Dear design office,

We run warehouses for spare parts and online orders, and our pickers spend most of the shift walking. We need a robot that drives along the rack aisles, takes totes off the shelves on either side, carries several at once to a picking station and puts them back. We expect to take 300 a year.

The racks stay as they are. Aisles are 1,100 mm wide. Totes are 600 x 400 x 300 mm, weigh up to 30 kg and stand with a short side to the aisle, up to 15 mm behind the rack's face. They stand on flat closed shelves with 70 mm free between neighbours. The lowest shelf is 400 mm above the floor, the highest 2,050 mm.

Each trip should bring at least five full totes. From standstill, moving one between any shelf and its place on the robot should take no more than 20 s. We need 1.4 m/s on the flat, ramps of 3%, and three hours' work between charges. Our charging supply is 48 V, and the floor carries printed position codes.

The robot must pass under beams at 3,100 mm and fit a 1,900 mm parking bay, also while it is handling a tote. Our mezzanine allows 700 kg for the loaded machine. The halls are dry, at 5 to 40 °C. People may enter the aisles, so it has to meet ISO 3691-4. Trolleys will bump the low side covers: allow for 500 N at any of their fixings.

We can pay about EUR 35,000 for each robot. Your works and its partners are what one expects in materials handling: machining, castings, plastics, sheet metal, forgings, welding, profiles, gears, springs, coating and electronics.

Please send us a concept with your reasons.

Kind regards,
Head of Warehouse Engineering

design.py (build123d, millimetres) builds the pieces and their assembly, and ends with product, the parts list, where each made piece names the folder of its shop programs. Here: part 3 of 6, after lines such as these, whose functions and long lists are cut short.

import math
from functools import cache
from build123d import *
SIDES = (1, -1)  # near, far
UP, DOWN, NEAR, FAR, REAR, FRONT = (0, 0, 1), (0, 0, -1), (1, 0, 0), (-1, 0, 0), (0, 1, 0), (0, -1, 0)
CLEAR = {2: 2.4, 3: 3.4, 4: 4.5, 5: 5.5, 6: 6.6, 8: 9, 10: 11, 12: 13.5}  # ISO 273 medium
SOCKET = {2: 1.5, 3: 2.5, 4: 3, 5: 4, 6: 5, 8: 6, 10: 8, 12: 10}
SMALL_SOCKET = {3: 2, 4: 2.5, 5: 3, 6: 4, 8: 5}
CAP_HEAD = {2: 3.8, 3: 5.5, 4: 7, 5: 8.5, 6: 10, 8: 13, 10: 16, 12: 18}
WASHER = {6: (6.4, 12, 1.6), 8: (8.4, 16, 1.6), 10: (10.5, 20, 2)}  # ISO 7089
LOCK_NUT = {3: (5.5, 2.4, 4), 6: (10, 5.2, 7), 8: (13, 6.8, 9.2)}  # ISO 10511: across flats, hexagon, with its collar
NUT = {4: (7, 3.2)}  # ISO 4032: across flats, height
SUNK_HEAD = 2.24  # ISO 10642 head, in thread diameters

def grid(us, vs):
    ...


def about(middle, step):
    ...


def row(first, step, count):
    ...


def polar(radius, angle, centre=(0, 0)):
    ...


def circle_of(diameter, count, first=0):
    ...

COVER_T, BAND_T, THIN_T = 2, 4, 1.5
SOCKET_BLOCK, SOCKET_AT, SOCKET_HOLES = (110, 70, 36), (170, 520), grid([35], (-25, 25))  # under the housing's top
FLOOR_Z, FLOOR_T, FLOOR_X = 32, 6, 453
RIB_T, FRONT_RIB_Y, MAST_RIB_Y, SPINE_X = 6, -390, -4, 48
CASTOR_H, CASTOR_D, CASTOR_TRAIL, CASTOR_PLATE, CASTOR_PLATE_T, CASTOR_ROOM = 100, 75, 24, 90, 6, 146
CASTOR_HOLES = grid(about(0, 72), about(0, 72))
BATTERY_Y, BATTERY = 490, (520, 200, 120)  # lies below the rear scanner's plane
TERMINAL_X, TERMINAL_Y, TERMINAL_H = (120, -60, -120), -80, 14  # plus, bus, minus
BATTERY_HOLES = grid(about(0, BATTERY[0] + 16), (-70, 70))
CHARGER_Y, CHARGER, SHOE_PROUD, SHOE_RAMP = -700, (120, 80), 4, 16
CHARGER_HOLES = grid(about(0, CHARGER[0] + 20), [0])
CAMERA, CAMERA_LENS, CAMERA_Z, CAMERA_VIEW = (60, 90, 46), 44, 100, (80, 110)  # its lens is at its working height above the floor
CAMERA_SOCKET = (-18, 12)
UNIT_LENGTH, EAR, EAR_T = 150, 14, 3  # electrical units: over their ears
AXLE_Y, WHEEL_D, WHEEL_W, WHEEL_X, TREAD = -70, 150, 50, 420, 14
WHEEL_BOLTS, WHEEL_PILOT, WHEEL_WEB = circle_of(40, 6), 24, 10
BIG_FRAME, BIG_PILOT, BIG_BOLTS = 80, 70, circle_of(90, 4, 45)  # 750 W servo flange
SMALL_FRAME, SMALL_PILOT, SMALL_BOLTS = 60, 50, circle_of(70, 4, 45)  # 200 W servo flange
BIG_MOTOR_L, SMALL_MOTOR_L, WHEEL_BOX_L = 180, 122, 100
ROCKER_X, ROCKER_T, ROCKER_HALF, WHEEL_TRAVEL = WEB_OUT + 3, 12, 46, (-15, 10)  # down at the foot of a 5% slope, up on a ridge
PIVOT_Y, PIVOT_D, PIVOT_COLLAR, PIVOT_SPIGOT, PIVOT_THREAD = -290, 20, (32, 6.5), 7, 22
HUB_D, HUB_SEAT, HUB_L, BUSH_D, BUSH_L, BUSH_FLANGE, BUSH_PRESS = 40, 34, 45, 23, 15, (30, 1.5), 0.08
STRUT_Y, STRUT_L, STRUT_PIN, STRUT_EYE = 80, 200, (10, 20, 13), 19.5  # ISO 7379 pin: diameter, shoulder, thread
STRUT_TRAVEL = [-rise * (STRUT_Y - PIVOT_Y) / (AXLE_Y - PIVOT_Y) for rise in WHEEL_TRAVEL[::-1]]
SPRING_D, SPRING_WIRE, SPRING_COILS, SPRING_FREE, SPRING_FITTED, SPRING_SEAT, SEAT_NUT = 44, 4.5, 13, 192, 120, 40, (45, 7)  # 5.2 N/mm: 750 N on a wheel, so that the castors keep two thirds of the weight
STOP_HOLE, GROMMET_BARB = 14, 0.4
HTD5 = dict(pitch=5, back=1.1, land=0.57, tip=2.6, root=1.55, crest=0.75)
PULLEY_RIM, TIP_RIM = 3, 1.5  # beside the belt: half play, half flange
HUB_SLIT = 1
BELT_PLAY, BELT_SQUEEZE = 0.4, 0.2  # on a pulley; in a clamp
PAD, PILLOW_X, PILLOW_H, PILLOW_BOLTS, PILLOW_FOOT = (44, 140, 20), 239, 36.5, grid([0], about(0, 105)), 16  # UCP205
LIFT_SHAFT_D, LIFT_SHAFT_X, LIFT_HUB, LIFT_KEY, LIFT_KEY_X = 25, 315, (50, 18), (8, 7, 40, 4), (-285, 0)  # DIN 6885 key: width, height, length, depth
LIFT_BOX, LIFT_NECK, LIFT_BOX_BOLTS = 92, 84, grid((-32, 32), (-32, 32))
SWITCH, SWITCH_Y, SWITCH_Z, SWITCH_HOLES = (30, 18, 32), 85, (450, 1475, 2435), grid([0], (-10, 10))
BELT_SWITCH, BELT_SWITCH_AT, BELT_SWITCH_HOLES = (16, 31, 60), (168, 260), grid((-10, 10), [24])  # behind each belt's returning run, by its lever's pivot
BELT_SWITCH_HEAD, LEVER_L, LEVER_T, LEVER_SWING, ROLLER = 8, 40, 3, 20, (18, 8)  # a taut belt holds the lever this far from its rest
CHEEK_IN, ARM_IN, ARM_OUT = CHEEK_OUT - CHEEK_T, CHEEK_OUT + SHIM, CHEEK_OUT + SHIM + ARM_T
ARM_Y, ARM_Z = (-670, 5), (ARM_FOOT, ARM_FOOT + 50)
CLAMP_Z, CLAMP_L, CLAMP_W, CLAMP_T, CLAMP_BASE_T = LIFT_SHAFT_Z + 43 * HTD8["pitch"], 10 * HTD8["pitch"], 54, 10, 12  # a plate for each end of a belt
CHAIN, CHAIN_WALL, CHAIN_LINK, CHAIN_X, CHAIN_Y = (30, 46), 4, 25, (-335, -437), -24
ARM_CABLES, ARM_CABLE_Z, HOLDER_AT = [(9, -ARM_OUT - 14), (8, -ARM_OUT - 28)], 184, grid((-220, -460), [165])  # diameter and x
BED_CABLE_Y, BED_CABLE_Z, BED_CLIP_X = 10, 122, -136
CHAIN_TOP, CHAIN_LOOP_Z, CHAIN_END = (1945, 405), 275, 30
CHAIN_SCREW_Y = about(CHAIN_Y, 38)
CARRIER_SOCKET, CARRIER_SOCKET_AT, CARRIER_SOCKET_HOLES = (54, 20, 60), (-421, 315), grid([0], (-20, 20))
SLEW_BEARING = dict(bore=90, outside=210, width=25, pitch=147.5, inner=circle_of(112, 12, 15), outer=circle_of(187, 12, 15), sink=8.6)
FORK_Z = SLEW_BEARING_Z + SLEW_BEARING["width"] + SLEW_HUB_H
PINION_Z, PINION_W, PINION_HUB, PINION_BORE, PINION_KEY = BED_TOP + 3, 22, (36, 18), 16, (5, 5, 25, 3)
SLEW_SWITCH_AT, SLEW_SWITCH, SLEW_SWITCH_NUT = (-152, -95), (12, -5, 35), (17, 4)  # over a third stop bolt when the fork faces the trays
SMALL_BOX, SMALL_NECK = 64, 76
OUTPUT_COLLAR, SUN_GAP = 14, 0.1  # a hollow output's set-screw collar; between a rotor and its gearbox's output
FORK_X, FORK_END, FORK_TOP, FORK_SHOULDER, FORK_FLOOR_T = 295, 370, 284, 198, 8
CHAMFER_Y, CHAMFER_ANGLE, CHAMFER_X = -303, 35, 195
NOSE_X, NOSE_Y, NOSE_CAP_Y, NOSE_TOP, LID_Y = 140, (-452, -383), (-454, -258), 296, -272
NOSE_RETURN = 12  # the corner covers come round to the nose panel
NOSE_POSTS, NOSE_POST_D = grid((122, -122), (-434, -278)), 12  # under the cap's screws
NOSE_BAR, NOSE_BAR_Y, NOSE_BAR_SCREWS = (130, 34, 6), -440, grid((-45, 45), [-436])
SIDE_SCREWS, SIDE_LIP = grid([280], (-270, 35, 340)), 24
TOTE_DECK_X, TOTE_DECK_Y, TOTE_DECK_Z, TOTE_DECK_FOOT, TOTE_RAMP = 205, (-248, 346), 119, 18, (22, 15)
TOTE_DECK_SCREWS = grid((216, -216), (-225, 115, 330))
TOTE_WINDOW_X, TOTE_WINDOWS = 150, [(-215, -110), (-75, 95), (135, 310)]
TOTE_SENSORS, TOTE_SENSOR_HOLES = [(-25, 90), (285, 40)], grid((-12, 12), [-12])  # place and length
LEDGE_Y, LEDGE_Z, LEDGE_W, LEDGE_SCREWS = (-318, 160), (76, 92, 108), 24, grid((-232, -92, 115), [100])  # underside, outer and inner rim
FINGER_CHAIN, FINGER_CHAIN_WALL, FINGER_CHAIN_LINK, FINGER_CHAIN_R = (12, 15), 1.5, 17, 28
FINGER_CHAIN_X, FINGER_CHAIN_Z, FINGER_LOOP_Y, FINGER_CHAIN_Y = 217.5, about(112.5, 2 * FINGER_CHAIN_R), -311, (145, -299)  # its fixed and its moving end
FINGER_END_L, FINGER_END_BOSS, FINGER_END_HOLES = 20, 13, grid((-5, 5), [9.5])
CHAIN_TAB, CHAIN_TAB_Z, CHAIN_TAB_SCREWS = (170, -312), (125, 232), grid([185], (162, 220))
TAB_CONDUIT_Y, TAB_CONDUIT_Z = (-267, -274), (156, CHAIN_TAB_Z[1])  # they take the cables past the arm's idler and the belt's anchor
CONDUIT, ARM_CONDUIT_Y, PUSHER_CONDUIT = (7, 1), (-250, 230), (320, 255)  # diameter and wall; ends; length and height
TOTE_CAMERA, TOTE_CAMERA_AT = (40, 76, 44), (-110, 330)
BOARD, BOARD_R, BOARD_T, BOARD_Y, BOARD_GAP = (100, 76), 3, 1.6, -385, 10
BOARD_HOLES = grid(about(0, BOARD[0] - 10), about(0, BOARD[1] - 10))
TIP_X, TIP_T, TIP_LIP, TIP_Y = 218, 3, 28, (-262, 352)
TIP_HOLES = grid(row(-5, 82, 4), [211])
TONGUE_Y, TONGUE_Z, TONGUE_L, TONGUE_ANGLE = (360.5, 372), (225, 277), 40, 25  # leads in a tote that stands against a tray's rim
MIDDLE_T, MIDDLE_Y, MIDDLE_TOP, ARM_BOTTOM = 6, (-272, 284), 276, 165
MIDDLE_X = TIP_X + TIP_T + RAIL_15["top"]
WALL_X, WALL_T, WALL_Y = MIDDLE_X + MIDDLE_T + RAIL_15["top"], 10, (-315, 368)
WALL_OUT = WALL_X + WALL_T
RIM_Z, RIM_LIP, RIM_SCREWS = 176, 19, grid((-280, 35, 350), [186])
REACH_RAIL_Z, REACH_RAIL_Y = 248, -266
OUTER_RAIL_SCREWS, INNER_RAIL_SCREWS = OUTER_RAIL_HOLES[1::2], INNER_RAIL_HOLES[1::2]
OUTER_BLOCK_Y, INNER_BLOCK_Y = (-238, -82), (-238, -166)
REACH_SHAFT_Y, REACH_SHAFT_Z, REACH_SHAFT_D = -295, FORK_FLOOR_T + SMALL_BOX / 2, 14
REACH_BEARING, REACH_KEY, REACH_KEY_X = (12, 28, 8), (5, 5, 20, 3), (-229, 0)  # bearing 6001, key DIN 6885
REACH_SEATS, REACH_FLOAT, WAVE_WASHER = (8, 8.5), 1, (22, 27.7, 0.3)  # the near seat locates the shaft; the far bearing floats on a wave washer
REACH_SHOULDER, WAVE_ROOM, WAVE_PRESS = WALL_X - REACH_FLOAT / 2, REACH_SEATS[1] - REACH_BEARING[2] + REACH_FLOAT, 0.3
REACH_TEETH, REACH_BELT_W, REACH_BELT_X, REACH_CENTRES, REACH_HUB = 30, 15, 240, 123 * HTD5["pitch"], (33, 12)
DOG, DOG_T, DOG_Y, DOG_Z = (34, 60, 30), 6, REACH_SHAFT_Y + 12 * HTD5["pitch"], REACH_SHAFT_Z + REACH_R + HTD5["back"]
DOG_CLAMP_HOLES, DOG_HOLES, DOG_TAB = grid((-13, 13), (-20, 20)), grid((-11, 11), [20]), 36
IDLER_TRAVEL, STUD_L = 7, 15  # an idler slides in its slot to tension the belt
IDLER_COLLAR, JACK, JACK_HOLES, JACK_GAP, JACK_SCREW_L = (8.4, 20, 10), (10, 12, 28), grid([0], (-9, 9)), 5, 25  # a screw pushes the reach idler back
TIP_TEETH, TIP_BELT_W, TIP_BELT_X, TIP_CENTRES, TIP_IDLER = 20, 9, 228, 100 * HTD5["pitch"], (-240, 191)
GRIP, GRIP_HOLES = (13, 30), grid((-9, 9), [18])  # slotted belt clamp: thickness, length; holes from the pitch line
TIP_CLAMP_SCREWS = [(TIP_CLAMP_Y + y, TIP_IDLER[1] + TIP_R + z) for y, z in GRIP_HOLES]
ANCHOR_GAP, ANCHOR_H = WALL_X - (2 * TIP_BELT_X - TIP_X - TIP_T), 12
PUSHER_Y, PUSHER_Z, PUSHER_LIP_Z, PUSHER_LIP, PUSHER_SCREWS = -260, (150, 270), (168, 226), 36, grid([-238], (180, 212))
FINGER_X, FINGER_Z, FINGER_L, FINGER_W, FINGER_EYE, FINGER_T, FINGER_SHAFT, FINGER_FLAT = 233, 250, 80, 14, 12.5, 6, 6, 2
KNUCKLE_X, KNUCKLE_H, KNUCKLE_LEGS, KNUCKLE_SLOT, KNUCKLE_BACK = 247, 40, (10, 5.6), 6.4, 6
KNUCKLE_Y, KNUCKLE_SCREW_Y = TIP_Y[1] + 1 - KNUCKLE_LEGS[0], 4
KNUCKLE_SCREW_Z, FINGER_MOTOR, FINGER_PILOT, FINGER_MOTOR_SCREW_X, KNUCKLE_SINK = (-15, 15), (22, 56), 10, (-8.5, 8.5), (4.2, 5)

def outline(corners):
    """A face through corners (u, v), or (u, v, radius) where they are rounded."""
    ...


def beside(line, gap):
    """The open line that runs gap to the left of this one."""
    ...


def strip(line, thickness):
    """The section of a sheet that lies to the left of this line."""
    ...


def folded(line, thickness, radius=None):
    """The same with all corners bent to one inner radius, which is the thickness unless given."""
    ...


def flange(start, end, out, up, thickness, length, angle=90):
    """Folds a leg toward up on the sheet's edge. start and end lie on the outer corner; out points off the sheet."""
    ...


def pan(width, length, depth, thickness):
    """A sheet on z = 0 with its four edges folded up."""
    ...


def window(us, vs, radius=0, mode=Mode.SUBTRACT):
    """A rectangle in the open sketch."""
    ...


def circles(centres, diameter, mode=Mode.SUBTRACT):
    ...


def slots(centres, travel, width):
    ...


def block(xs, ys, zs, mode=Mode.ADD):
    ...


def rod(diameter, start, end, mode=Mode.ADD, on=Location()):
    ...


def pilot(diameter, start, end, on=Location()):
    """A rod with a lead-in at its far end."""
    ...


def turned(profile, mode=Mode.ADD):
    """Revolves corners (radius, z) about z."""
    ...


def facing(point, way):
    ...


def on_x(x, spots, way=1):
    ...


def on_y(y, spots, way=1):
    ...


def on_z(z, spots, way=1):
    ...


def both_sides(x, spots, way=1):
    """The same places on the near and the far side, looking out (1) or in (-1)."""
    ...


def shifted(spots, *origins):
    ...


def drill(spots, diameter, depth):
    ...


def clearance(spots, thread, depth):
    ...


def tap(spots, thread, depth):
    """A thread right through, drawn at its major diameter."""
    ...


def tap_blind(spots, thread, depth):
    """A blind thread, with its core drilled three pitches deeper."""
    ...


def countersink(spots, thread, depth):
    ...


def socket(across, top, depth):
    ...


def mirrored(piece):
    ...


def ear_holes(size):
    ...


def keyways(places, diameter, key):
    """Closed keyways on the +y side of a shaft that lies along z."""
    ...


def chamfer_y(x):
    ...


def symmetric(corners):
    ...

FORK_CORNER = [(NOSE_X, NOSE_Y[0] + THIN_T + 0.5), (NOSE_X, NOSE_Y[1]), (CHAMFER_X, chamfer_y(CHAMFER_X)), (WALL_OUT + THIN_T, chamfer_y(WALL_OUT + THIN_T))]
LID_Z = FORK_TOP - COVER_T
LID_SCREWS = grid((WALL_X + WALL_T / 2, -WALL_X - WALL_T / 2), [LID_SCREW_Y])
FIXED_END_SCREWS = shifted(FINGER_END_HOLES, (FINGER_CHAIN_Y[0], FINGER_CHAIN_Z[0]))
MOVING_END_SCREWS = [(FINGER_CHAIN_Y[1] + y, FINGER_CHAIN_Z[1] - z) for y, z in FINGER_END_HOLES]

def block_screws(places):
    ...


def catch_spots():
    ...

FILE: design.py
@cache
def make_anchor_spacer():
    """Carries the arm belt's fixed grip under the middle arm."""
    with BuildPart() as spacer:
        Box(ANCHOR_GAP, GRIP[1], ANCHOR_H)
        clearance(on_x(ANCHOR_GAP / 2, [(y, 0) for y, _ in GRIP_HOLES]), 4, ANCHOR_GAP)
    return spacer.part


@cache
def make_jack_block():
    """On the wall's outer face. Its screw tensions the reach belt, and the idler's screw is then tightened, both from outside."""
    with BuildPart() as jack:
        Box(*JACK)
        clearance(on_x(JACK[0] / 2, JACK_HOLES), 4, JACK[0])
        tap(on_y(JACK[1] / 2, [(0, 0)]), 4, JACK[1])
    return jack.part


@cache
def make_tote_deck():
    """The tote slides on its two edges; a ramp leads it in."""
    t, (front, back), x, foot = COVER_T, TOTE_DECK_Y, TOTE_DECK_X, FORK_FLOOR_T + COVER_T
    ramp, slope = TOTE_RAMP
    with BuildPart() as deck:
        hat = [(x + TOTE_DECK_FOOT, foot), (x, foot), (x, TOTE_DECK_Z)]
        extrude(Plane.XZ.offset(-front) * folded(symmetric(hat), t), amount=front - back)
        flange((3 * t - x, back + 1, TOTE_DECK_Z), (x - 3 * t, back + 1, TOTE_DECK_Z), REAR, DOWN, t, ramp, slope)
        with BuildSketch(Plane.XY.offset(TOTE_DECK_Z)):
            for ys in TOTE_WINDOWS:
                window((-TOTE_WINDOW_X, TOTE_WINDOW_X), ys, 10, Mode.ADD)
        extrude(amount=-t, mode=Mode.SUBTRACT)
        with BuildSketch(Plane.YZ):
            for ys in TOTE_WINDOWS:
                window(ys, (foot + 22, TOTE_DECK_Z - 32), 10, Mode.ADD)
        extrude(amount=x, both=True, mode=Mode.SUBTRACT)
        clearance(on_z(foot, TOTE_DECK_SCREWS), 4, t)
        clearance(on_x(-x, shifted(TOTE_SENSOR_HOLES, *[(y, TOTE_DECK_Z) for y, _ in TOTE_SENSORS]), -1) + on_x(x, LEDGE_SCREWS + FIXED_END_SCREWS), 3, t)
    return deck.part


@cache
def make_cable_ledge():
    """The trough in which the fingers' cable chain lies; x = 0 lies on the tote deck's side."""
    t, (front, back), (low, outer, inner) = COVER_T, LEDGE_Y, LEDGE_Z
    with BuildPart() as ledge:
        extrude(Plane.XZ.offset(-back) * folded([(0, inner), (0, low), (LEDGE_W, low), (LEDGE_W, outer)], t), amount=back - front)
        clearance(on_x(t, LEDGE_SCREWS + FIXED_END_SCREWS), 3, t)
    return ledge.part


@cache
def make_near_side_cover():
    t, end = THIN_T, FORK_END - 2 * THIN_T
    corner = CHAMFER_X + 8
    with BuildPart() as cover:
        extrude(Pos(0, 0, t) * folded([(corner, chamfer_y(corner)), (FORK_X, CHAMFER_Y), (FORK_X, end)], t), amount=FORK_SHOULDER - 3 * t)
        flange((FORK_X, CHAMFER_Y + 5, FORK_SHOULDER), (FORK_X, end, FORK_SHOULDER), UP, FAR, t, SIDE_LIP)
        flange((FORK_X, CHAMFER_Y + 5, -t), (FORK_X, end, -t), DOWN, FAR, t, SIDE_LIP)
        flange((FORK_X, FORK_END, t), (FORK_X, FORK_END, FORK_SHOULDER - 2 * t), REAR, FAR, t, SIDE_LIP)
        with BuildSketch(Plane.XY.offset(FORK_SHOULDER)):  # the shoulder runs on to the chamfer
            xs = (FORK_X - SIDE_LIP, FORK_X - 4 * t)
            add(outline([(xs[0], CHAMFER_Y + 6), (xs[0], chamfer_y(xs[0])), (xs[1], chamfer_y(xs[1])), (xs[1], CHAMFER_Y + 6)]))
        extrude(amount=-t)
        clearance(on_z(0, SIDE_SCREWS), 4, t)
    return cover.part


@cache
def make_far_side_cover():
    return mirrored(make_near_side_cover())


@cache
def make_near_rim():
    face = WALL_OUT + THIN_T
    with BuildPart() as rim:
        extrude(Plane.XZ.offset(-FORK_END) * folded([(face, RIM_Z), (face, FORK_TOP), (face - RIM_LIP, FORK_TOP)], THIN_T), amount=FORK_END - chamfer_y(face) - 2)
        block((0, face), (NOSE_Y[0], LID_Y + 0.5), (FORK_TOP - 2 * THIN_T, FORK_TOP), Mode.SUBTRACT)
        clearance(on_x(face, RIM_SCREWS), 4, THIN_T)
    return rim.part


@cache
def make_far_rim():
    return mirrored(make_near_rim())


@cache
def make_near_corner_cover():
    """The nose's side, and the chamfer above the side cover; welded under the lid."""
    seam = CHAMFER_X + 7.5
    with BuildPart() as cover:
        front = grid((NOSE_X - NOSE_RETURN, NOSE_X), NOSE_Y[:1])
        extrude(Pos(0, 0, -THIN_T) * folded(front + FORK_CORNER[1:], THIN_T), amount=LID_Z + THIN_T)
        with Locations(Pos(seam, chamfer_y(seam), FORK_SHOULDER + 0.5) * Rot(0, 0, CHAMFER_ANGLE)):
            Box(FORK_X, 10, FORK_TOP, align=(Align.MIN, Align.CENTER, Align.MAX), mode=Mode.SUBTRACT)
    return cover.part


@cache
def make_far_corner_cover():
    return mirrored(make_near_corner_cover())


@cache
def make_fork_lid():
    with BuildPart() as lid:
        with BuildSketch():
            add(outline(symmetric(FORK_CORNER + [(WALL_OUT + THIN_T, LID_Y)])))
            window(about(0, NOSE_X + 50), (NOSE_Y[0] + 25, LID_Y - 22), 10)  # reaches the electrics under the cap
            circles(NOSE_POSTS[::2], NOSE_POST_D + 1)
            for x, y in NOSE_POSTS[1::2]:
                window(about(x, NOSE_POST_D + 2), (y - NOSE_POST_D / 2 - 1, LID_Y + 10), 4)
            circles(LID_SCREWS, CLEAR[4])
        extrude(amount=COVER_T)
    return lid.part


@cache
def make_nose_cap():
    """z = 0 is its top, and its rim points along z."""
    with BuildPart() as cap:
        pan(2 * NOSE_X, NOSE_CAP_Y[1] - NOSE_CAP_Y[0], NOSE_TOP - FORK_TOP, THIN_T)
        clearance(on_z(THIN_T, shifted(NOSE_POSTS, (0, -sum(NOSE_CAP_Y) / 2))), 4, THIN_T)
    return cap.part


@cache
def make_nose_panel():
    """Its foot is clamped under the floor, and its top lies between lid and cap."""
    with BuildPart() as panel:
        extrude(Plane.YZ * folded([(NOSE_Y[0], FORK_TOP + 6), (NOSE_Y[0], -THIN_T), (NOSE_Y[0] + 28, -THIN_T)], THIN_T), amount=NOSE_X - NOSE_RETURN - 0.5, both=True)
        clearance(on_z(0, NOSE_BAR_SCREWS), 4, THIN_T)
        with BuildSketch():  # clear of the posts' screws
            for x, y in NOSE_POSTS[::2]:
                window(about(x, 2 * NOSE_POST_D), (y - NOSE_POST_D / 2, y + NOSE_POST_D), 2, Mode.ADD)
        extrude(amount=-THIN_T, mode=Mode.SUBTRACT)
    return panel.part


@cache
def make_nose_bar():
    with BuildPart() as bar:
        with BuildSketch():
            RectangleRounded(*NOSE_BAR[:2], 3)
        extrude(amount=NOSE_BAR[2])
        countersink(on_z(0, shifted(NOSE_BAR_SCREWS, (0, -NOSE_BAR_Y)), -1), 4, NOSE_BAR[2])
    return bar.part


@cache
def make_nose_post():
    length = NOSE_TOP - THIN_T - FORK_FLOOR_T
    with BuildPart() as post:
        rod(NOSE_POST_D, 0, length)
        tap_blind([Pos(0, 0, length), facing((0, 0, 0), DOWN)], 4, 12)
    return post.part


# ================================================================ telescopic arms
@cache
def make_reach_shaft():
    r, seat, end = REACH_SHAFT_D / 2, REACH_BEARING[0] / 2 + 0.005, REACH_SHOULDER + REACH_BEARING[2]
    half = [(r, REACH_SHOULDER), (seat, REACH_SHOULDER), (seat, end - 0.5), (seat - 0.5, end), (0, end)]
    with BuildPart() as shaft:
        turned([(x, -z) for x, z in half[::-1]] + half)
        keyways(REACH_KEY_X, REACH_SHAFT_D, REACH_KEY)
    return shaft.part


DOG_SCREWS = shifted(DOG_HOLES, (DOG_Y, DOG_Z))
TIP_IDLERS = [TIP_IDLER, (TIP_IDLER[0] + TIP_CENTRES, TIP_IDLER[1])]
KNUCKLE_SCREWS = [(KNUCKLE_Y + KNUCKLE_SCREW_Y, FINGER_Z + z) for z in KNUCKLE_SCREW_Z]


@cache
def make_middle_arm():
    """Its tab reaches down to the drive belt, and meets the buffers."""
    (front, back), tab, foot = MIDDLE_Y, about(DOG_Y, DOG_TAB), DOG_Z + DOG_T + 1
    with BuildPart() as arm:
        with BuildSketch(Plane.YZ):
            add(outline([(front, ARM_BOTTOM, 3), (tab[0], ARM_BOTTOM, 6), (tab[0], foot, 3), (tab[1], foot, 3), (tab[1], ARM_BOTTOM, 6), (back, ARM_BOTTOM, 3), (back, MIDDLE_TOP, 3), (front, MIDDLE_TOP, 3)]))
            slots(TIP_IDLERS[1:], IDLER_TRAVEL, CLEAR[6])
        extrude(amount=MIDDLE_T / 2, both=True)
        clearance(on_x(MIDDLE_T / 2, block_screws(OUTER_BLOCK_Y)), 3, MIDDLE_T)
        clearance(on_x(MIDDLE_T / 2, DOG_SCREWS), 4, MIDDLE_T)
        tap(on_x(MIDDLE_T / 2, grid(INNER_RAIL_SCREWS, [REACH_RAIL_Z])), 3, MIDDLE_T)
        tap(on_x(MIDDLE_T / 2, catch_spots()), 4, MIDDLE_T)
        clearance(on_x(MIDDLE_T / 2, TIP_IDLERS[:1]), 6, MIDDLE_T)
    return arm.part


@cache
def make_belt_dog():
    """A length of tee between the middle arm and the drive belt; origin on the belt's back."""
    width, length, height = DOG
    face = MIDDLE_X - REACH_BELT_X
    with BuildPart() as dog:
        with BuildSketch(Plane.XZ):
            window(about(0, width), (0, DOG_T), mode=Mode.ADD)
            window((face - DOG_T, face), (0, height), mode=Mode.ADD)
        extrude(amount=length / 2, both=True)
        tap(on_z(DOG_T, DOG_CLAMP_HOLES), 3, DOG_T)
        tap(on_x(face, DOG_HOLES), 4, DOG_T)
    return dog.part

@cache
def make_near_front_arm():
    """x = 0 is the face toward the tote. A neck bridges the finger, stops it at 90 degrees and carries the flared tongue."""
    (root, knee), (low, high) = TONGUE_Y, TONGUE_Z
    with BuildPart() as arm:
        extrude(Plane.XZ.offset(-TIP_Y[1]) * folded([(TIP_LIP, FORK_TOP), (0, FORK_TOP), (0, ARM_BOTTOM)], TIP_T), amount=TIP_Y[1] - TIP_Y[0])
        block((0, TIP_T), (TIP_Y[1], root), (FINGER_Z + FINGER_W / 2, high))
        extrude(Pos(0, 0, low) * folded([polar(TONGUE_L, 90 - TONGUE_ANGLE, (0, knee)), (0, knee), (0, root)], TIP_T), amount=high - low)
        clearance(on_x(TIP_T, block_screws(INNER_BLOCK_Y) + TIP_HOLES), 3, TIP_T)
        countersink(on_x(0, KNUCKLE_SCREWS, -1), 3, TIP_T)
        clearance(on_x(TIP_T, TIP_CLAMP_SCREWS), 4, TIP_T)
        tap(on_x(TIP_T, PUSHER_SCREWS), 3, TIP_T)
    return arm.part


@cache
def make_far_front_arm():
    return mirrored(make_near_front_arm())


@cache
def make_pusher():
    with BuildPart() as pusher:
        ends = [(-TIP_X, PUSHER_Y + PUSHER_LIP), (-TIP_X, PUSHER_Y)]
        extrude(Pos(0, 0, PUSHER_Z[0]) * folded(symmetric(ends), TIP_T), amount=PUSHER_Z[1] - PUSHER_Z[0])
        with BuildSketch(Plane.XZ):  # its lips pass between the arms' screws
            for s, zs in grid(SIDES, list(zip(PUSHER_Z, PUSHER_LIP_Z))):
                window((s * TOTE_DECK_X, s * WALL_X), zs, mode=Mode.ADD)
        extrude(amount=-PUSHER_Y, mode=Mode.SUBTRACT)
        clearance(both_sides(TIP_X, PUSHER_SCREWS), 3, TIP_T)
        tap(on_y(PUSHER_Y, CHAIN_TAB_SCREWS, -1), 3, TIP_T)
    return pusher.part


@cache
def make_chain_tab():
    """Behind the pusher; carries the moving end of the fingers' cable chain, and the two tubes that lead down to it."""
    (inner, front), (low, high), face = CHAIN_TAB, CHAIN_TAB_Z, TOTE_DECK_X + COVER_T
    with BuildPart() as tab:
        extrude(Pos(0, 0, low) * folded([(face, front), (face, PUSHER_Y), (inner, PUSHER_Y)], TIP_T), amount=high - low)
        clearance(on_y(PUSHER_Y, CHAIN_TAB_SCREWS) + on_x(face, MOVING_END_SCREWS), 3, TIP_T)
    return tab.part


def make_conduit(length):
    """A tube for a finger's cable, stitched under an arm's lip, behind the pusher or on the chain's tab."""
    diameter, wall = CONDUIT
    with BuildPart() as tube:
        rod(diameter, -length / 2, length / 2)
        rod(diameter - 2 * wall, -length / 2, length / 2, Mode.SUBTRACT)
    return tube.part


def make_arm_conduit():
    return make_conduit(ARM_CONDUIT_Y[1] - ARM_CONDUIT_Y[0])


def make_pusher_conduit():
    return make_conduit(PUSHER_CONDUIT[0])


def make_tab_conduit():
    return make_conduit(TAB_CONDUIT_Z[1] - TAB_CONDUIT_Z[0])


@cache
def make_knuckle():
    """Carries the finger's motor; its outer leg takes the tote's pull off the shaft. Origin on the motor's face."""
    inner, outer = TIP_X + TIP_T - FINGER_X, KNUCKLE_X - FINGER_X
    first, length = KNUCKLE_LEGS[0], sum(KNUCKLE_LEGS) + KNUCKLE_SLOT
    screws = grid(FINGER_MOTOR_SCREW_X, [0])
    with BuildPart() as knuckle:
        block((inner, outer), (0, length), about(0, KNUCKLE_H))
        block((inner, outer - KNUCKLE_BACK), (first, first + KNUCKLE_SLOT), about(0, KNUCKLE_H), Mode.SUBTRACT)
        drill(on_y(length, [(0, 0)]), FINGER_PILOT + 0.1, length)
        clearance(on_y(length, screws), 2, length)
        drill(on_y(length, screws), KNUCKLE_SINK[0], length - first + KNUCKLE_SINK[1])
        tap_blind(on_x(inner, grid([KNUCKLE_SCREW_Y], KNUCKLE_SCREW_Z), -1), 3, 9)
    return knuckle.part


@cache
def make_finger():
    """Hangs along the arm's end, and swings in behind the tote. The motor's screws pass beside its eye."""
    half, eye = FINGER_W / 2, FINGER_EYE / 2
    with BuildPart() as finger:
        with BuildSketch(Plane.XZ):
            add(outline(symmetric([(eye, eye, eye), (eye, -3), (half, -9), (half, -FINGER_L, 5)])))
            with BuildSketch(mode=Mode.SUBTRACT):  # sits on the shaft's flat
                Circle(FINGER_SHAFT / 2 + 0.15)
                window(about(0, FINGER_W), (FINGER_FLAT + 0.15, half))
        extrude(amount=FINGER_T / 2, both=True)
    return finger.part


@cache
def make_fork_board():
    """Drives the fingers and reads the fork's sensors."""
    with BuildPart() as board:
        with BuildSketch():
            RectangleRounded(*BOARD, BOARD_R)
            circles(BOARD_HOLES, 3.2)
        extrude(amount=BOARD_T)
    return board.part


# ================================================================ standard parts
def shank(thread, length):
    tip = min(0.12 * thread, 0.6)
    return [(0, -length), (thread / 2 - tip, -length), (thread / 2, tip - length)]


@cache
def make_cap_screw(thread, length):
    head = CAP_HEAD[thread] / 2
    with BuildPart() as screw:
        turned(shank(thread, length) + [(thread / 2, 0), (head, 0), (head, 0.9 * thread), (0.9 * head, thread), (0, thread)])
        socket(SOCKET[thread], thread, 0.55 * thread)
    screw.part.label = f"ISO4762 M{thread}x{length}"
    return screw.part


@cache
def make_button_screw(thread, length):
    head, height = 0.95 * thread if thread < 6 else 0.875 * thread, 0.55 * thread
    with BuildPart() as screw:
        turned(shank(thread, length) + [(thread / 2, 0), (head, 0), (head, 0.15 * height), (0.8 * head, 0.65 * height), (0.45 * head, height), (0, height)])
        socket(SMALL_SOCKET[thread], height, 0.6 * height)
    screw.part.label = f"ISO7380 M{thread}x{length}"
    return screw.part


@cache
def make_sunk_screw(thread, length):
    head = SUNK_HEAD * thread / 2
    with BuildPart() as screw:
        turned(shank(thread, length) + [(thread / 2, thread / 2 - head), (head, 0), (0, 0)])
        socket(SMALL_SOCKET[thread], 0, 0.4 * thread)
    screw.part.label = f"ISO10642 M{thread}x{length}"
    return screw.part


@cache
def make_set_screw(thread, length):
    with BuildPart() as screw:
        turned(shank(thread, length) + [(thread / 2, 0), (0, 0)])
        socket(thread / 2, 0, 0.4 * thread)
    screw.part.label = f"ISO4026 M{thread}x{length}"
    return screw.part


@cache
def make_tapping_screw():
    with BuildPart() as screw:
        turned([(0, -13), (0.35, -13), (1.75, -10.2), (1.75, 0), (3.3, 0), (3.3, 1.7), (2.25, 2.9), (0, 2.9)])
        block(about(0, 3.6), about(0, 0.8), (1.4, 2.9), Mode.SUBTRACT)
        block(about(0, 0.8), about(0, 3.6), (1.4, 2.9), Mode.SUBTRACT)
    screw.part.label = "TAPPING 3.5x13"
    return screw.part


@cache
def make_dowel(diameter, length):
    with BuildPart() as dowel:
        rod(diameter, 0, length)
        chamfer(dowel.edges().filter_by(GeomType.CIRCLE), diameter / 10)
    dowel.part.label = f"ISO2338 {diameter}x{length}"
    return dowel.part


@cache
def make_shoulder_screw():
    """ISO 7379; z = 0 is the shoulder's end."""
    pin, length, threaded = STRUT_PIN
    with BuildPart() as screw:
        turned(shank(8, threaded) + [(4, 0), (pin / 2, 0), (pin / 2, length), (8, length), (8, length + 7), (0, length + 7)])
        socket(5, length + 7, 4)
    return screw.part


@cache
def make_sleeve(bore, outside, length):
    """Washers, spacers and ring nuts."""
    with BuildPart() as sleeve:
        rod(outside, 0, length)
        rod(bore, 0, length, Mode.SUBTRACT)
    return sleeve.part


@cache
def make_washer(thread):
    with BuildPart() as washer:
        add(make_sleeve(*WASHER[thread]))
    washer.part.label = f"ISO7089 M{thread}"
    return washer.part


@cache
def make_wave_washer():
    """Three waves; it stands on the bearing's outer ring, and its crests are drawn into the seat's floor."""
    (bore, outside, t), steps = WAVE_WASHER, 4
    rise = (WAVE_ROOM + WAVE_PRESS - t) / 2

    def cut_at(angle):
        z = t / 2 + rise + rise * math.cos(math.radians(3 * angle))
        return Rot(0, 0, angle) * (Plane.XZ * outline([(bore / 2, z - t / 2), (outside / 2, z - t / 2), (outside / 2, z + t / 2), (bore / 2, z + t / 2)]))

    with BuildPart() as washer:
        for start in range(30, 390, 60):
            loft([cut_at(angle) for angle in row(start, 60 / steps, steps + 1)])
    return washer.part


@cache
def make_nut(thread):
    across, height = NUT[thread]
    r, corner = across / 2, across / 2 / math.cos(math.pi / 6)
    bevel = (corner - r) * 0.8
    with BuildPart() as nut:
        extrude(outline(circle_of(2 * corner, 6)), amount=height)
        turned([(thread / 2, 0), (r, 0), (corner, bevel), (corner, height - bevel), (r, height), (thread / 2, height)], Mode.INTERSECT)
    nut.part.label = f"ISO4032 M{thread}"
    return nut.part


@cache
def make_lock_nut(thread):
    across, hexagon, height = LOCK_NUT[thread]
    r, corner = across / 2, across / 2 / math.cos(math.pi / 6)
    bevel = (corner - r) * 0.8
    with BuildPart() as nut:
        extrude(outline(circle_of(2 * corner, 6)), amount=height)
        turned([(thread / 2, 0), (r, 0), (corner, bevel), (corner, hexagon - bevel), (r, hexagon), (0.94 * r, hexagon), (0.8 * r, height), (thread / 2, height)], Mode.INTERSECT)
    nut.part.label = f"ISO10511 M{thread}"
    return nut.part


@cache
def make_flanged_bush():
    """Its bore is drawn as it closes in the hub."""
    with BuildPart() as bush:
        rod(BUSH_D + BUSH_PRESS, -BUSH_L, 0)
        rod(BUSH_FLANGE[0], 0, BUSH_FLANGE[1])
        rod(PIVOT_D + 0.04, -BUSH_L, BUSH_FLANGE[1], Mode.SUBTRACT)
    return bush.part


@cache
def make_grommet(hole, wall):
    """Lines a cable hole; its flange lies on z = 0, and its barb catches behind the wall."""
    r = hole / 2
    with BuildPart() as grommet:
        barb = [(r - 1, -wall - 2), (r - 0.3, -wall - 2), (r + GROMMET_BARB, -wall - 0.2), (r, -wall - 0.2)]
        turned(barb + [(r, 0), (r + 1.2, 0), (r + 1.2, 1.5), (r - 1, 1.5, 1)])
    return grommet.part


@cache
def make_cable_holder():
    """Grips the fork's two cables; origin on the far arm's face, at its screw."""
    rise, spots = ARM_CABLE_Z - HOLDER_AT[0][1], [(d, x + ARM_OUT) for d, x in ARM_CABLES]
    with BuildPart() as holder:
        block((-4, 0), about(0, 12), (-7, rise))
        block((spots[-1][1] - 8, 0), about(0, 12), about(rise, 16))
        for d, x in spots:
            drill(on_y(6, [(x, rise)]), d + 0.2, 12)
        clearance(on_x(0, [(0, 0)]), 4, 4)
    return holder.part


@cache
def make_bed_clip():
    """Holds the same two under the carriage's bed; origin at its screw."""
    drop = BED_CABLE_Z - ARM_Z[0]
    with BuildPart() as clip:
        block((-20, 7), about(0, 36), (-4, 0))
        block((-20, -8), about(0, 36), (drop - 8, 0))
        for s, (d, _) in zip(SIDES, ARM_CABLES):
            drill(on_x(-8, [(s * BED_CABLE_Y, drop)]), d + 0.2, 12)
        clearance(on_z(0, [(0, 0)]), 4, 4)
    return clip.part


@cache
def make_key(key):
    """DIN 6885 A, along x."""
    width, height, length, _ = key
    with BuildPart() as part:
        with BuildSketch():
            SlotOverall(length, width)
        extrude(amount=height)
    return part.part


@cache
def make_stud_post(size, thread, stud):
    """Rubber buffers and stop posts."""
    with BuildPart() as post:
        turned(shank(thread, stud) + [(thread / 2, 0), (size[0] / 2, 0), (size[0] / 2, size[1], 1), (0, size[1])])
    return post.part


@cache
def make_standoff():
    with BuildPart() as standoff:
        extrude(outline(circle_of(6.35, 6)), amount=BOARD_GAP)
        rod(3, -6, 0)
        tap([Pos(0, 0, BOARD_GAP)], 3, 7)
    return standoff.part


# ================================================================ guides and bearings
def rail_section(rail, play):
    w, waist, h = rail["width"] / 2 + play, rail["waist"] / 2 + play, rail["height"]
    return outline(symmetric([(w, 0), (w, 0.45 * h), (waist, 0.55 * h), (waist, 0.7 * h), (w, 0.8 * h), (w, h + play)]))


def make_rail(rail, ends, holes):
    """Along x, with its underside on z = 0."""
    with BuildPart() as part:
        extrude(Plane.YZ.offset(ends[0]) * rail_section(rail, 0), amount=ends[1] - ends[0])
        spots = on_z(rail["height"], grid(holes, [0]))
        drill(spots, rail["bores"][0], rail["height"])
        drill(spots, rail["bores"][1], rail["sink"])
    return part.part


def make_rail_block(rail):
    length, width = rail["block"]
    with BuildPart() as part:
        block(about(0, rail["steel"]), about(0, width), (rail["gap"], rail["top"]))
        block(about(0, length), about(0, width - 1), (rail["gap"], rail["top"] - 0.5))  # end caps with wipers
        extrude(Plane.YZ * rail_section(rail, 0.02), amount=length, both=True, mode=Mode.SUBTRACT)
        tap(on_z(rail["top"], rail["holes"]), rail["screw"], rail["deep"] + 0.6)
    return part.part


@cache
def make_slew_ring(inner):
    b = SLEW_BEARING
    race, width, side = b["pitch"] / 2 + (-0.1 if inner else 0.1), b["width"], (b["bore"] if inner else b["outside"]) / 2
    with BuildPart() as ring:
        turned([(side, 0), (race, 0), (race, width / 2 - 3), (race + 3, width / 2), (race, width / 2 + 3), (race, width), (side, width)])
        if inner:
            tap(on_z(width, b["inner"]), 8, width)
        else:
            clearance(on_z(width, b["outer"]), 8, width)
            drill(on_z(width, b["outer"]), 14, b["sink"])
    return ring.part


@cache
def make_pillow_block():
    """UCP205: its bore lies along x at the origin."""
    foot = -PILLOW_H
    with BuildPart() as housing:
        block(about(0, 38), about(0, PAD[1]), (foot, foot + PILLOW_FOOT))
        block(about(0, 24), about(0, 60), (foot, 0))
        rod(70, -12, 12, on=Rot(0, 90, 0))
        rod(34.2, -20, 20, Mode.SUBTRACT, Rot(0, 90, 0))
        with BuildSketch(Plane.XY.offset(foot)):
            with Locations(*PILLOW_BOLTS):
                SlotOverall(19, 13, rotation=90)
        extrude(amount=PILLOW_FOOT, mode=Mode.SUBTRACT)
    return housing.part


@cache
def make_pillow_ring():
    with BuildPart() as ring:
        rod(34, -14, 20, on=Rot(0, 90, 0))
        rod(LIFT_SHAFT_D + 0.02, -20, 20, Mode.SUBTRACT, Rot(0, 90, 0))
        tap(on_z(17, [(16, 0)]), 6, 17)
    return ring.part


# ================================================================ belts and pulleys: the axis is z, the belt runs along x
def tooth(belt, play=0):
    """A belt tooth's corners: along the belt, and inward from the pitch line."""
    root, crest = belt["root"] + play, belt["crest"] + play
    return [(-root, belt["land"]), (-crest, belt["tip"] + play), (crest, belt["tip"] + play), (root, belt["land"])]


def make_belt(belt, teeth, centres, width):
    """The run at +y pulls the load and bears on the pulleys; the rest lies on them with its play."""
    # A belt travels, and the lift's and the reach's have their two ends butted in the clamp; drawn closed and standing
    r, step = teeth * belt["pitch"] / (2 * math.pi), belt["pitch"]

    def spot(s, inward):
        lap, s = divmod(s, centres + math.pi * r)
        inward -= BELT_PLAY * (lap > 0 or s > centres)
        x, y = (s, r - inward) if s < centres else polar(r - inward, 90 - math.degrees((s - centres) / r), (centres, 0))
        return (centres - x, -y, 0) if lap else (x, y, 0)

    inside = [spot((k + 0.5) * step + along, inward) for k in range(round(2 * centres / step) + teeth) for along, inward in tooth(belt)]
    with BuildSketch() as back:
        with Locations((centres / 2, 0)):
            SlotCenterToCenter(centres, 2 * (r + belt["back"]))
    with BuildPart() as part:
        extrude(Pos(0, 0, -width / 2) * Face(back.wire(), [Wire.make_polygon(inside)]), amount=width, dir=UP)
    return part.part


def toothed_wheel(belt, teeth, width, rim):
    r = teeth * belt["pitch"] / (2 * math.pi)
    corners = [polar(r - inward, 90 + math.degrees(((k + 0.5) * belt["pitch"] + along) / r)) for k in range(teeth) for along, inward in tooth(belt, BELT_PLAY)]
    face = width / 2 + rim / 2
    extrude(Pos(0, 0, -face) * outline(corners), amount=2 * face)
    for s in SIDES:
        rod(2 * (r + belt["back"] + 1), s * face, s * (face + rim / 2))


def keyed_bore(diameter, key, length, on=Location()):
    """Along z, with its keyway toward y."""
    width, height, _, depth = key
    rod(diameter + 0.02, -length, length, Mode.SUBTRACT, on)
    with Locations(on):
        block(about(0, width), (0, diameter / 2 + height - depth + 0.3), (-length, length), Mode.SUBTRACT)


def set_screw_z(width, hub):
    return -width / 2 - PULLEY_RIM - hub[1] / 2


def make_pulley(belt, teeth, width, hub, bore, key, thread):
    with BuildPart() as pulley:
        toothed_wheel(belt, teeth, width, PULLEY_RIM)
        rod(hub[0], -width / 2 - PULLEY_RIM - hub[1], 0)
        keyed_bore(bore, key, 2 * width + hub[1])
        tap(on_y(hub[0] / 2, [(0, set_screw_z(width, hub))]), thread, hub[0] / 2)
    return pulley.part


def pinch_seat(width, hub, pinch):
    return facing((pinch[1], pinch[2], set_screw_z(width, hub) - HUB_SLIT / 2), REAR)


def make_clamping_pulley(belt, teeth, width, hub, bore, pinch):
    """Its slit hub grips the shaft at any angle, so that the two belts of a drive are brought into step."""
    thread, seat, face = pinch[0], pinch_seat(width, hub, pinch), -width / 2 - PULLEY_RIM
    with BuildPart() as pulley:
        toothed_wheel(belt, teeth, width, PULLEY_RIM)
        rod(hub[0], face - hub[1], 0)
        rod(bore + 0.02, face - hub[1], width, Mode.SUBTRACT)
        block((0, hub[0]), about(0, HUB_SLIT), (face - hub[1], face), Mode.SUBTRACT)
        block((0, hub[0]), about(0, hub[0]), (face - HUB_SLIT, face), Mode.SUBTRACT)
        rod(CAP_HEAD[thread] + 0.8, 0, hub[0], Mode.SUBTRACT, seat)
        clearance([seat], thread, pinch[2])
        tap([seat], thread, hub[0])
    return pulley.part


def make_idler_wheel(belt, teeth, width, rim, sleeve):
    with BuildPart() as wheel:
        toothed_wheel(belt, teeth, width, rim)
        rod(sleeve + 0.1, -width, width, Mode.SUBTRACT)
    return wheel.part


@cache
def make_idler_stud():
    seat = MIDDLE_X - TIP_BELT_X
    with BuildPart() as stud:
        rod(12, -TIP_BELT_W / 2 - TIP_RIM, seat)
        rod(6, seat, seat + STUD_L)
        socket(4, 3 - TIP_BELT_W / 2 - TIP_RIM, 3)
    return stud.part


def belt_grooves(belt, length, zs, top, squeeze=0):
    """Room for a straight length of belt, whose pitch line lies on y = 0 with its teeth toward -y."""
    teeth = [(x + along, -inward) for x in row(belt["pitch"] / 2 - length / 2, belt["pitch"], round(length / belt["pitch"])) for along, inward in tooth(belt)]
    extrude(Pos(0, squeeze, zs[0]) * outline([(-length, top), (-length, -belt["land"]), *teeth, (length, -belt["land"]), (length, top)]), amount=zs[1] - zs[0], mode=Mode.SUBTRACT)


def make_clamp_plate(belt, length, width, belt_width, holes, hole, thread):
    """Screwed down on both sides of the belt, from its back."""
    with BuildPart() as plate:
        block(about(0, length), (belt["back"] - CLAMP_T, belt["back"]), about(0, width))
        belt_grooves(belt, length, about(0, belt_width + 1), 2 * belt["back"], BELT_SQUEEZE)
        hole(clamp_screws(belt, holes), thread, CLAMP_T)
    return plate.part


def clamp_screws(belt, holes):
    return on_y(belt["back"] - CLAMP_T, holes, -1)


@cache
def make_belt_grip():
    inner = TIP_X + TIP_T - TIP_BELT_X
    with BuildPart() as grip:
        block(about(0, GRIP[1]), (-7, GRIP_HOLES[0][1] + 5), (inner, inner + GRIP[0]))
        belt_grooves(HTD5, GRIP[1], (-TIP_BELT_W / 2 - 0.5, GRIP[0]), HTD5["back"])
        tap(on_z(inner + GRIP[0], GRIP_HOLES), 4, GRIP[0])
    return grip.part


def make_cable_chain(size, wall, link, radius, legs):
    """Its two legs rise along z, at -x and at +x, from a half circle about the origin."""
    (deep, wide), bent = size, round(math.pi * radius / link)
    line = [(-radius, legs[0]), (-radius, -radius, radius), (radius, -radius, radius), (radius, legs[1])]
    links = [(x, z, 0) for x, leg in zip((-radius, radius), legs) for z in range(round(leg - 0.6 * link), link // 3, -link)]
    links += [(*polar(radius, -a), a) for a in row(90 / bent, 180 / bent, bent)]
    run = lambda thickness: Plane.XZ * strip(beside(line, -thickness / 2), thickness)
    with BuildPart() as chain:
        extrude(run(deep - wall), amount=(wide - wall) / 2, both=True)
        with Locations(*[Pos(x, 0, z) * Rot(0, a, 0) for x, z, a in links]):
            Box(deep, wide, 0.72 * link)
        extrude(run(deep - 2 * wall), amount=wide / 2 - 2 * wall, both=True, mode=Mode.SUBTRACT)
    return chain.part


CHAIN_THREADS = on_x(-CHAIN[0] / 2, [(y - CHAIN_Y, -CHAIN_END / 2) for y in CHAIN_SCREW_Y], -1)


@cache
def make_chain_end():
    deep, wide = CHAIN
    with BuildPart() as end:
        block(about(0, deep), about(0, wide), (-CHAIN_END, 0))
        block(about(0, deep - 2 * CHAIN_WALL), about(0, wide - 4 * CHAIN_WALL), (-CHAIN_END, 0), Mode.SUBTRACT)
        tap(CHAIN_THREADS, 4, 12)
    return end.part


FINGER_END_THREADS = on_x(TOTE_DECK_X + COVER_T - FINGER_CHAIN_X, FINGER_END_HOLES, -1)


@cache
def make_finger_chain_end():
    """Grips the two cables; origin in the middle of their passage."""
    (deep, wide), face = FINGER_CHAIN, TOTE_DECK_X + COVER_T - FINGER_CHAIN_X
    with BuildPart() as end:
        with BuildSketch(Plane.XZ):
            add(outline([(face, -deep / 2, 3), (wide / 2, -deep / 2), (wide / 2, FINGER_END_BOSS), (face, FINGER_END_BOSS)]))
            window(about(0, wide - 4 * FINGER_CHAIN_WALL), about(0, deep - 2 * FINGER_CHAIN_WALL))
        extrude(amount=FINGER_END_L / 2, both=True)
        tap(FINGER_END_THREADS, 3, 12)
    return end.part


# ================================================================ servo gearmotors
def square(frame):
    return outline([(u * frame / 2, v * frame / 2, frame / 8) for u, v in ((1, 1), (-1, 1), (-1, -1), (1, -1))])


def motor_shaft(frame):
    return 19 if frame == BIG_FRAME else 14


@cache
def make_motor(frame, length):
    """Flange on z = 0; behind it the stator, the brake and the encoder's cap with its two sockets."""
    cap = 0.2 * length
    with BuildPart() as motor:
        extrude(square(frame), amount=-10)
        extrude(square(frame - 4), amount=cap - length)
        rod(0.75 * frame, -length, 0)
        with Locations(*grid(about(0, 0.3 * frame), [0.36 * frame])):
            block(about(0, 0.2 * frame), about(0, 0.28 * frame), (4 - length, cap - 4 - length))
        rod(motor_shaft(frame) + 0.1, 10 - length, 0, Mode.SUBTRACT)
        rod(0.5 * frame + 1, -0.55 * length, -14, Mode.SUBTRACT)
        rod(0.7 * frame + 1, -0.72 * length, -0.62 * length, Mode.SUBTRACT)
    return motor.part


@cache
def make_rotor(frame, length, reach):
    """Shaft, magnets and brake disc; it reaches into the gearbox."""
    with BuildPart() as rotor:
        rod(motor_shaft(frame), 11 - length, reach)
        rod(0.5 * frame, 1 - 0.55 * length, -15)
        rod(0.7 * frame, 4 - 0.72 * length, -4 - 0.62 * length)
    return rotor.part


WHEEL_SEAT = WHEEL_X - WHEEL_WEB / 2 - ROCKER_X  # from the gearbox's face
WHEEL_CARRIER_Z = -60


@cache
def make_wheel_gearbox():
    """z = 0 bears on the rocker."""
    with BuildPart() as case:
        for z in (-18, -WHEEL_BOX_L):
            extrude(Pos(0, 0, z) * square(BIG_FRAME), amount=18)
        rod(BIG_FRAME - 2, -WHEEL_BOX_L, 0)
        pilot(BIG_PILOT, 0, ROCKER_T)
        rod(56.2, WHEEL_CARRIER_Z - 1, ROCKER_T, Mode.SUBTRACT)
        rod(motor_shaft(BIG_FRAME) + 0.1, -WHEEL_BOX_L, 0, Mode.SUBTRACT)
        tap(on_z(0, BIG_BOLTS), 6, 16)
    return case.part


@cache
def make_wheel_output():
    with BuildPart() as output:
        rod(56, WHEEL_CARRIER_Z, WHEEL_SEAT)
        pilot(WHEEL_PILOT, WHEEL_SEAT, WHEEL_SEAT + 6)
        tap(on_z(WHEEL_SEAT, WHEEL_BOLTS), 6, 14)
    return output.part


def angle_gearbox(frame, head, neck, output):
    """The output lies along x at the origin; the motor's flange is neck below it."""
    block(about(0, head), about(0, head), about(0, head))
    rod(frame - 2, -neck, 0)
    extrude(Pos(0, 0, -neck) * square(frame), amount=14)
    rod(output + 0.2, -head, head, Mode.SUBTRACT, Rot(0, 90, 0))
    rod(motor_shaft(frame) + 0.1, -neck, 0, Mode.SUBTRACT)


LIFT_OUTPUT_D, SMALL_OUTPUT_D = 45, 30
KEY_TO_MOTOR = Plane((0, 0, 0), x_dir=REAR, z_dir=FAR).location  # a shaft along x, with its keyway toward the motor
SLEW_GEARBOX_THREADS, REACH_GEARBOX_THREADS = on_x(SMALL_BOX / 2, SMALL_BOLTS), on_z(SMALL_BOX / 2, SMALL_BOLTS)
LIFT_GEARBOX_THREADS = on_x(-LIFT_BOX / 2, LIFT_BOX_BOLTS, -1)
PINION_KEY_Z = PINION_Z + PINION_W + PINION_HUB[1] - PINION_KEY[2] / 2 - 1
SLEW_BOX_Z = FORK_Z + FORK_FLOOR_T + SMALL_BOX / 2


@cache
def make_lift_gearbox():
    with BuildPart() as case:
        angle_gearbox(BIG_FRAME, LIFT_BOX, LIFT_NECK, LIFT_OUTPUT_D)
        tap(LIFT_GEARBOX_THREADS, 6, 14)
    return case.part


@cache
def make_small_gearbox(slew):
    with BuildPart() as case:
        if slew:
            pilot(SMALL_PILOT, 0, SMALL_BOX / 2 + 2 * FORK_FLOOR_T, on=Rot(0, 90, 0))
        angle_gearbox(SMALL_FRAME, SMALL_BOX, SMALL_NECK, SMALL_OUTPUT_D)
        tap(SLEW_GEARBOX_THREADS if slew else REACH_GEARBOX_THREADS, 5, 10)
    return case.part


def collar_screw(head, radius):
    return facing(((head + OUTPUT_COLLAR) / 2, radius, 0), REAR)


@cache
def make_hollow_output(outside, head, bore, key, thread):
    with BuildPart() as output:
        rod(outside, -head / 2 - OUTPUT_COLLAR, head / 2 + 2, on=KEY_TO_MOTOR)
        keyed_bore(bore, key, head, KEY_TO_MOTOR)
        tap([collar_screw(head, outside / 2)], thread, outside / 2)
    return output.part


@cache
def make_slew_output():
    width, _, length, depth = PINION_KEY
    with BuildPart() as output:
        rod(SMALL_OUTPUT_D, -SMALL_BOX / 2, SLEW_BOX_Z - PINION_Z - PINION_W - PINION_HUB[1], on=Rot(0, 90, 0))
        pilot(PINION_BORE - 0.02, 0, SLEW_BOX_Z - PINION_Z - 1, on=Rot(0, 90, 0))
        with BuildSketch(Plane.XY.offset(depth - PINION_BORE / 2)):
            with Locations((SLEW_BOX_Z - PINION_KEY_Z, 0)):
                SlotOverall(length, width)
        extrude(amount=-depth, mode=Mode.SUBTRACT)
    return output.part


FINGER_MOTOR_THREADS = on_z(0, grid([0], FINGER_MOTOR_SCREW_X))


@cache
def make_finger_motor():
    with BuildPart() as motor:
        rod(FINGER_MOTOR[0], -FINGER_MOTOR[1], 0)
        pilot(FINGER_PILOT, 0, 2)
        rod(FINGER_SHAFT + 0.05, -10, 2, Mode.SUBTRACT)
        tap(FINGER_MOTOR_THREADS, 2, 4)
    return motor.part


@cache
def make_finger_shaft():
    end = KNUCKLE_LEGS[0] + KNUCKLE_SLOT + 3
    with BuildPart() as shaft:
        pilot(FINGER_SHAFT, -9.5, end)
        block((FINGER_FLAT, FINGER_SHAFT), about(0, FINGER_SHAFT), (KNUCKLE_LEGS[0], end), Mode.SUBTRACT)
    return shaft.part


# ================================================================ wheels and struts
@cache
def make_wheel_hub():
    rim = WHEEL_D / 2 - TREAD
    half = [(WHEEL_PILOT / 2 + 0.02, WHEEL_WEB / 2), (rim - 10, WHEEL_WEB / 2), (rim - 8, WHEEL_W / 2), (rim, WHEEL_W / 2)]
    with BuildPart() as hub:
        turned(half + [(r, -z) for r, z in half[::-1]])
        clearance(on_z(WHEEL_WEB / 2, WHEEL_BOLTS), 6, WHEEL_WEB)
    return hub.part


@cache
def make_wheel_tread():
    r, w = WHEEL_D / 2, WHEEL_W / 2
    with BuildPart() as tread:
        turned([(r - TREAD, -w), (r, -w, 4), (r, w, 4), (r - TREAD, w)])
    return tread.part


CASTOR_AXLE = Pos(0, CASTOR_TRAIL, CASTOR_D / 2 - CASTOR_H) * Rot(0, 90, 0)


@cache
def make_castor_plate():
    with BuildPart() as plate:
        extrude(square(CASTOR_PLATE), amount=-CASTOR_PLATE_T)
        rod(30, -16, 0)  # king pin
        clearance(on_z(0, CASTOR_HOLES), 6, CASTOR_PLATE_T)
    return plate.part


@cache
def make_castor_fork():
    with BuildPart() as fork:
        rod(76, -22, -CASTOR_PLATE_T - 0.1)
        axle = CASTOR_D / 2 - CASTOR_H
        extrude(Plane.YZ * outline([(-25, -20), (CASTOR_TRAIL - 8, axle - 16, 8), (CASTOR_TRAIL + 18, axle - 16, 8), (35, -20)]), amount=6, both=True)
        rod(30.2, -16.1, 0, Mode.SUBTRACT)
        rod(15.1, -10, 10, Mode.SUBTRACT, CASTOR_AXLE)
    return fork.part


@cache
def make_castor_wheels():
    r = CASTOR_D / 2
    half = [(7.5, 7), (r, 7, 3), (r, 29, 3), (0, 29)]
    with BuildPart() as wheels:
        turned([(x, -z, *rest) for x, z, *rest in half[::-1]] + half)
    return wheels.part


STRUT_BODY, STRUT_PISTON = 30, (70, 80)


def strut_eye(z):
    rod(20, -STRUT_EYE / 2, STRUT_EYE / 2, on=Pos(0, 0, z) * Rot(0, 90, 0))
    rod(STRUT_PIN[0] + 0.05, -STRUT_EYE, STRUT_EYE, Mode.SUBTRACT, Pos(0, 0, z) * Rot(0, 90, 0))


@cache
def make_strut_body():
    top = SPRING_SEAT + 82
    with BuildPart() as body:
        rod(14, 0, 25)
        rod(STRUT_BODY, 22, top)
        strut_eye(0)
        rod(22, STRUT_PISTON[0] + STRUT_TRAVEL[0], STRUT_PISTON[1] + STRUT_TRAVEL[1], Mode.SUBTRACT)
        rod(10.05, STRUT_PISTON[1], top, Mode.SUBTRACT)
    return body.part


@cache
def make_strut_rod():
    seat = SPRING_SEAT + SPRING_FITTED
    with BuildPart() as part:
        rod(21.9, *STRUT_PISTON)
        rod(10, STRUT_PISTON[0], STRUT_L)
        rod(SPRING_D + 2, seat, seat + 6)
        rod(SPRING_D - 2 * SPRING_WIRE - 1, seat - 6, seat)
        strut_eye(STRUT_L)
    return part.part


# ================================================================ electrical units
@cache
def make_cased_unit(size, finned=False):
    """Stands on z = 0 on two ears, with its sockets on top."""
    width, length, height = size
    case = length - 2 * EAR
    with BuildPart() as unit:
        block(about(0, width), about(0, length), (0, EAR_T))
        block(about(0, width), about(0, case), (0, height - 10))
        with Locations(*grid([0], (-case / 3, 0, case / 3))):
            block(about(0, width / 2), about(0, case / 4), (0, height))
        if finned:
            with Locations(*grid([width / 2], row(-0.4 * case, 0.1 * case, 9))):
                block((-8, 0), about(0, case / 18), (8, height - 10), Mode.SUBTRACT)
        clearance(on_z(EAR_T, ear_holes(size)), 4, EAR_T)
    return unit.part


@cache
def make_battery():
    width, length, height = BATTERY
    with BuildPart() as battery:
        with BuildSketch():
            RectangleRounded(width, length, 8)
        extrude(amount=height)
        with Locations(*BATTERY_HOLES):
            block(about(0, 18), about(0, 30), (0, 4))
        for x in TERMINAL_X:
            rod(24, height, height + TERMINAL_H, on=Pos(x, TERMINAL_Y))
        clearance(on_z(4, BATTERY_HOLES), 6, 4)
    return battery.part


@cache
def make_scanner():
    with BuildPart() as scanner:
        extrude(square(CASTOR_PLATE), amount=4)
        turned([(0, 0), (40, 0), (40, 56), (31, 58), (36, 80), (36, 84), (0, 84)])
        clearance(on_z(4, CASTOR_HOLES), 6, 4)
    return scanner.part


@cache
def make_floor_camera():
    """Looks down, with its socket at its rear."""
    width, length, height = CAMERA
    with BuildPart() as camera:
        block(about(0, width), about(0, length), (0, EAR_T))
        block(about(0, width), about(0, length - 2 * EAR), (0, height))
        rod(CAMERA_LENS, -RIB_T, 0)
        rod(12, 0, length / 2, on=on_y(0, [CAMERA_SOCKET])[0])
        clearance(on_z(EAR_T, ear_holes(CAMERA)), 4, EAR_T)
    return camera.part


@cache
def make_tote_camera():
    with BuildPart() as camera:
        add(make_cased_unit(TOTE_CAMERA))
        rod(22, -TOTE_CAMERA[0] / 2 - 12, 0, on=Pos(0, 0, 19) * Rot(0, -90, 0))
    return camera.part


@cache
def make_charging_contacts():
    """Two copper shoes, and the pilot between them, stand proud under the floor; the dock's sprung contacts run up their ramps."""
    (width, length), root, sole = CHARGER, 2 - FLOOR_T, -FLOOR_T - SHOE_PROUD
    with BuildPart() as contacts:
        block(about(0, width + 36), about(0, length), (0, EAR_T))
        block(about(0, width), about(0, length), (root, 24))
        for start, end in ((8 - width / 2, -15), (-4, 4), (15, width / 2 - 8)):
            extrude(Plane.YZ.offset(start) * outline(symmetric([(length / 2 - SHOE_RAMP, sole), (length / 2, root)])), amount=end - start)
        clearance(on_z(EAR_T, CHARGER_HOLES), 4, EAR_T)
    return contacts.part


HOUSING_SOCKET_THREADS, CARRIER_SOCKET_THREADS = on_z(0, SOCKET_HOLES), on_y(0, CARRIER_SOCKET_HOLES, -1)

@cache
def make_housing_socket():
    """Hangs under z = 0; the half toward -x is its plug."""
    length, width, height = SOCKET_BLOCK
    with BuildPart() as part:
        block((0, length / 2), about(0, width), (-height, 0))
        block((-length / 2, 0), about(0, width - 6), (3 - height, -3))
        tap(HOUSING_SOCKET_THREADS, 4, 10)
    return part.part


@cache
def make_carriage_socket():
    """Stands on y = 0; the chain's cables are plugged in from above, the fork's from below."""
    width, depth, height = CARRIER_SOCKET
    with BuildPart() as part:
        block(about(0, width), (0, depth), about(0, height))
        tap(CARRIER_SOCKET_THREADS, 4, 10)
    return part.part


@cache
def make_slew_switch():
    with BuildPart() as switch:
        rod(*SLEW_SWITCH)
    return switch.part


@cache
def make_lift_switch():
    with BuildPart() as switch:
        block((0, SWITCH[0]), about(0, SWITCH[1]), about(0, SWITCH[2]))
        clearance(on_x(SWITCH[0], SWITCH_HOLES), 3, SWITCH[0])
    return switch.part


LEVER_X = BELT_SWITCH[0] + 1  # from the column's face


@cache
def make_belt_switch():
    """Origin on the column's face, under its lever's pivot; x points off the column."""
    thickness, width, height = BELT_SWITCH
    with BuildPart() as switch:
        block((0, thickness), about(0, width), (-BELT_SWITCH_HEAD, height - BELT_SWITCH_HEAD))
        drill(on_x(thickness, [(0, 0)]), 6.1, 12)
        clearance(on_x(thickness, BELT_SWITCH_HOLES), 4, thickness)
    return switch.part
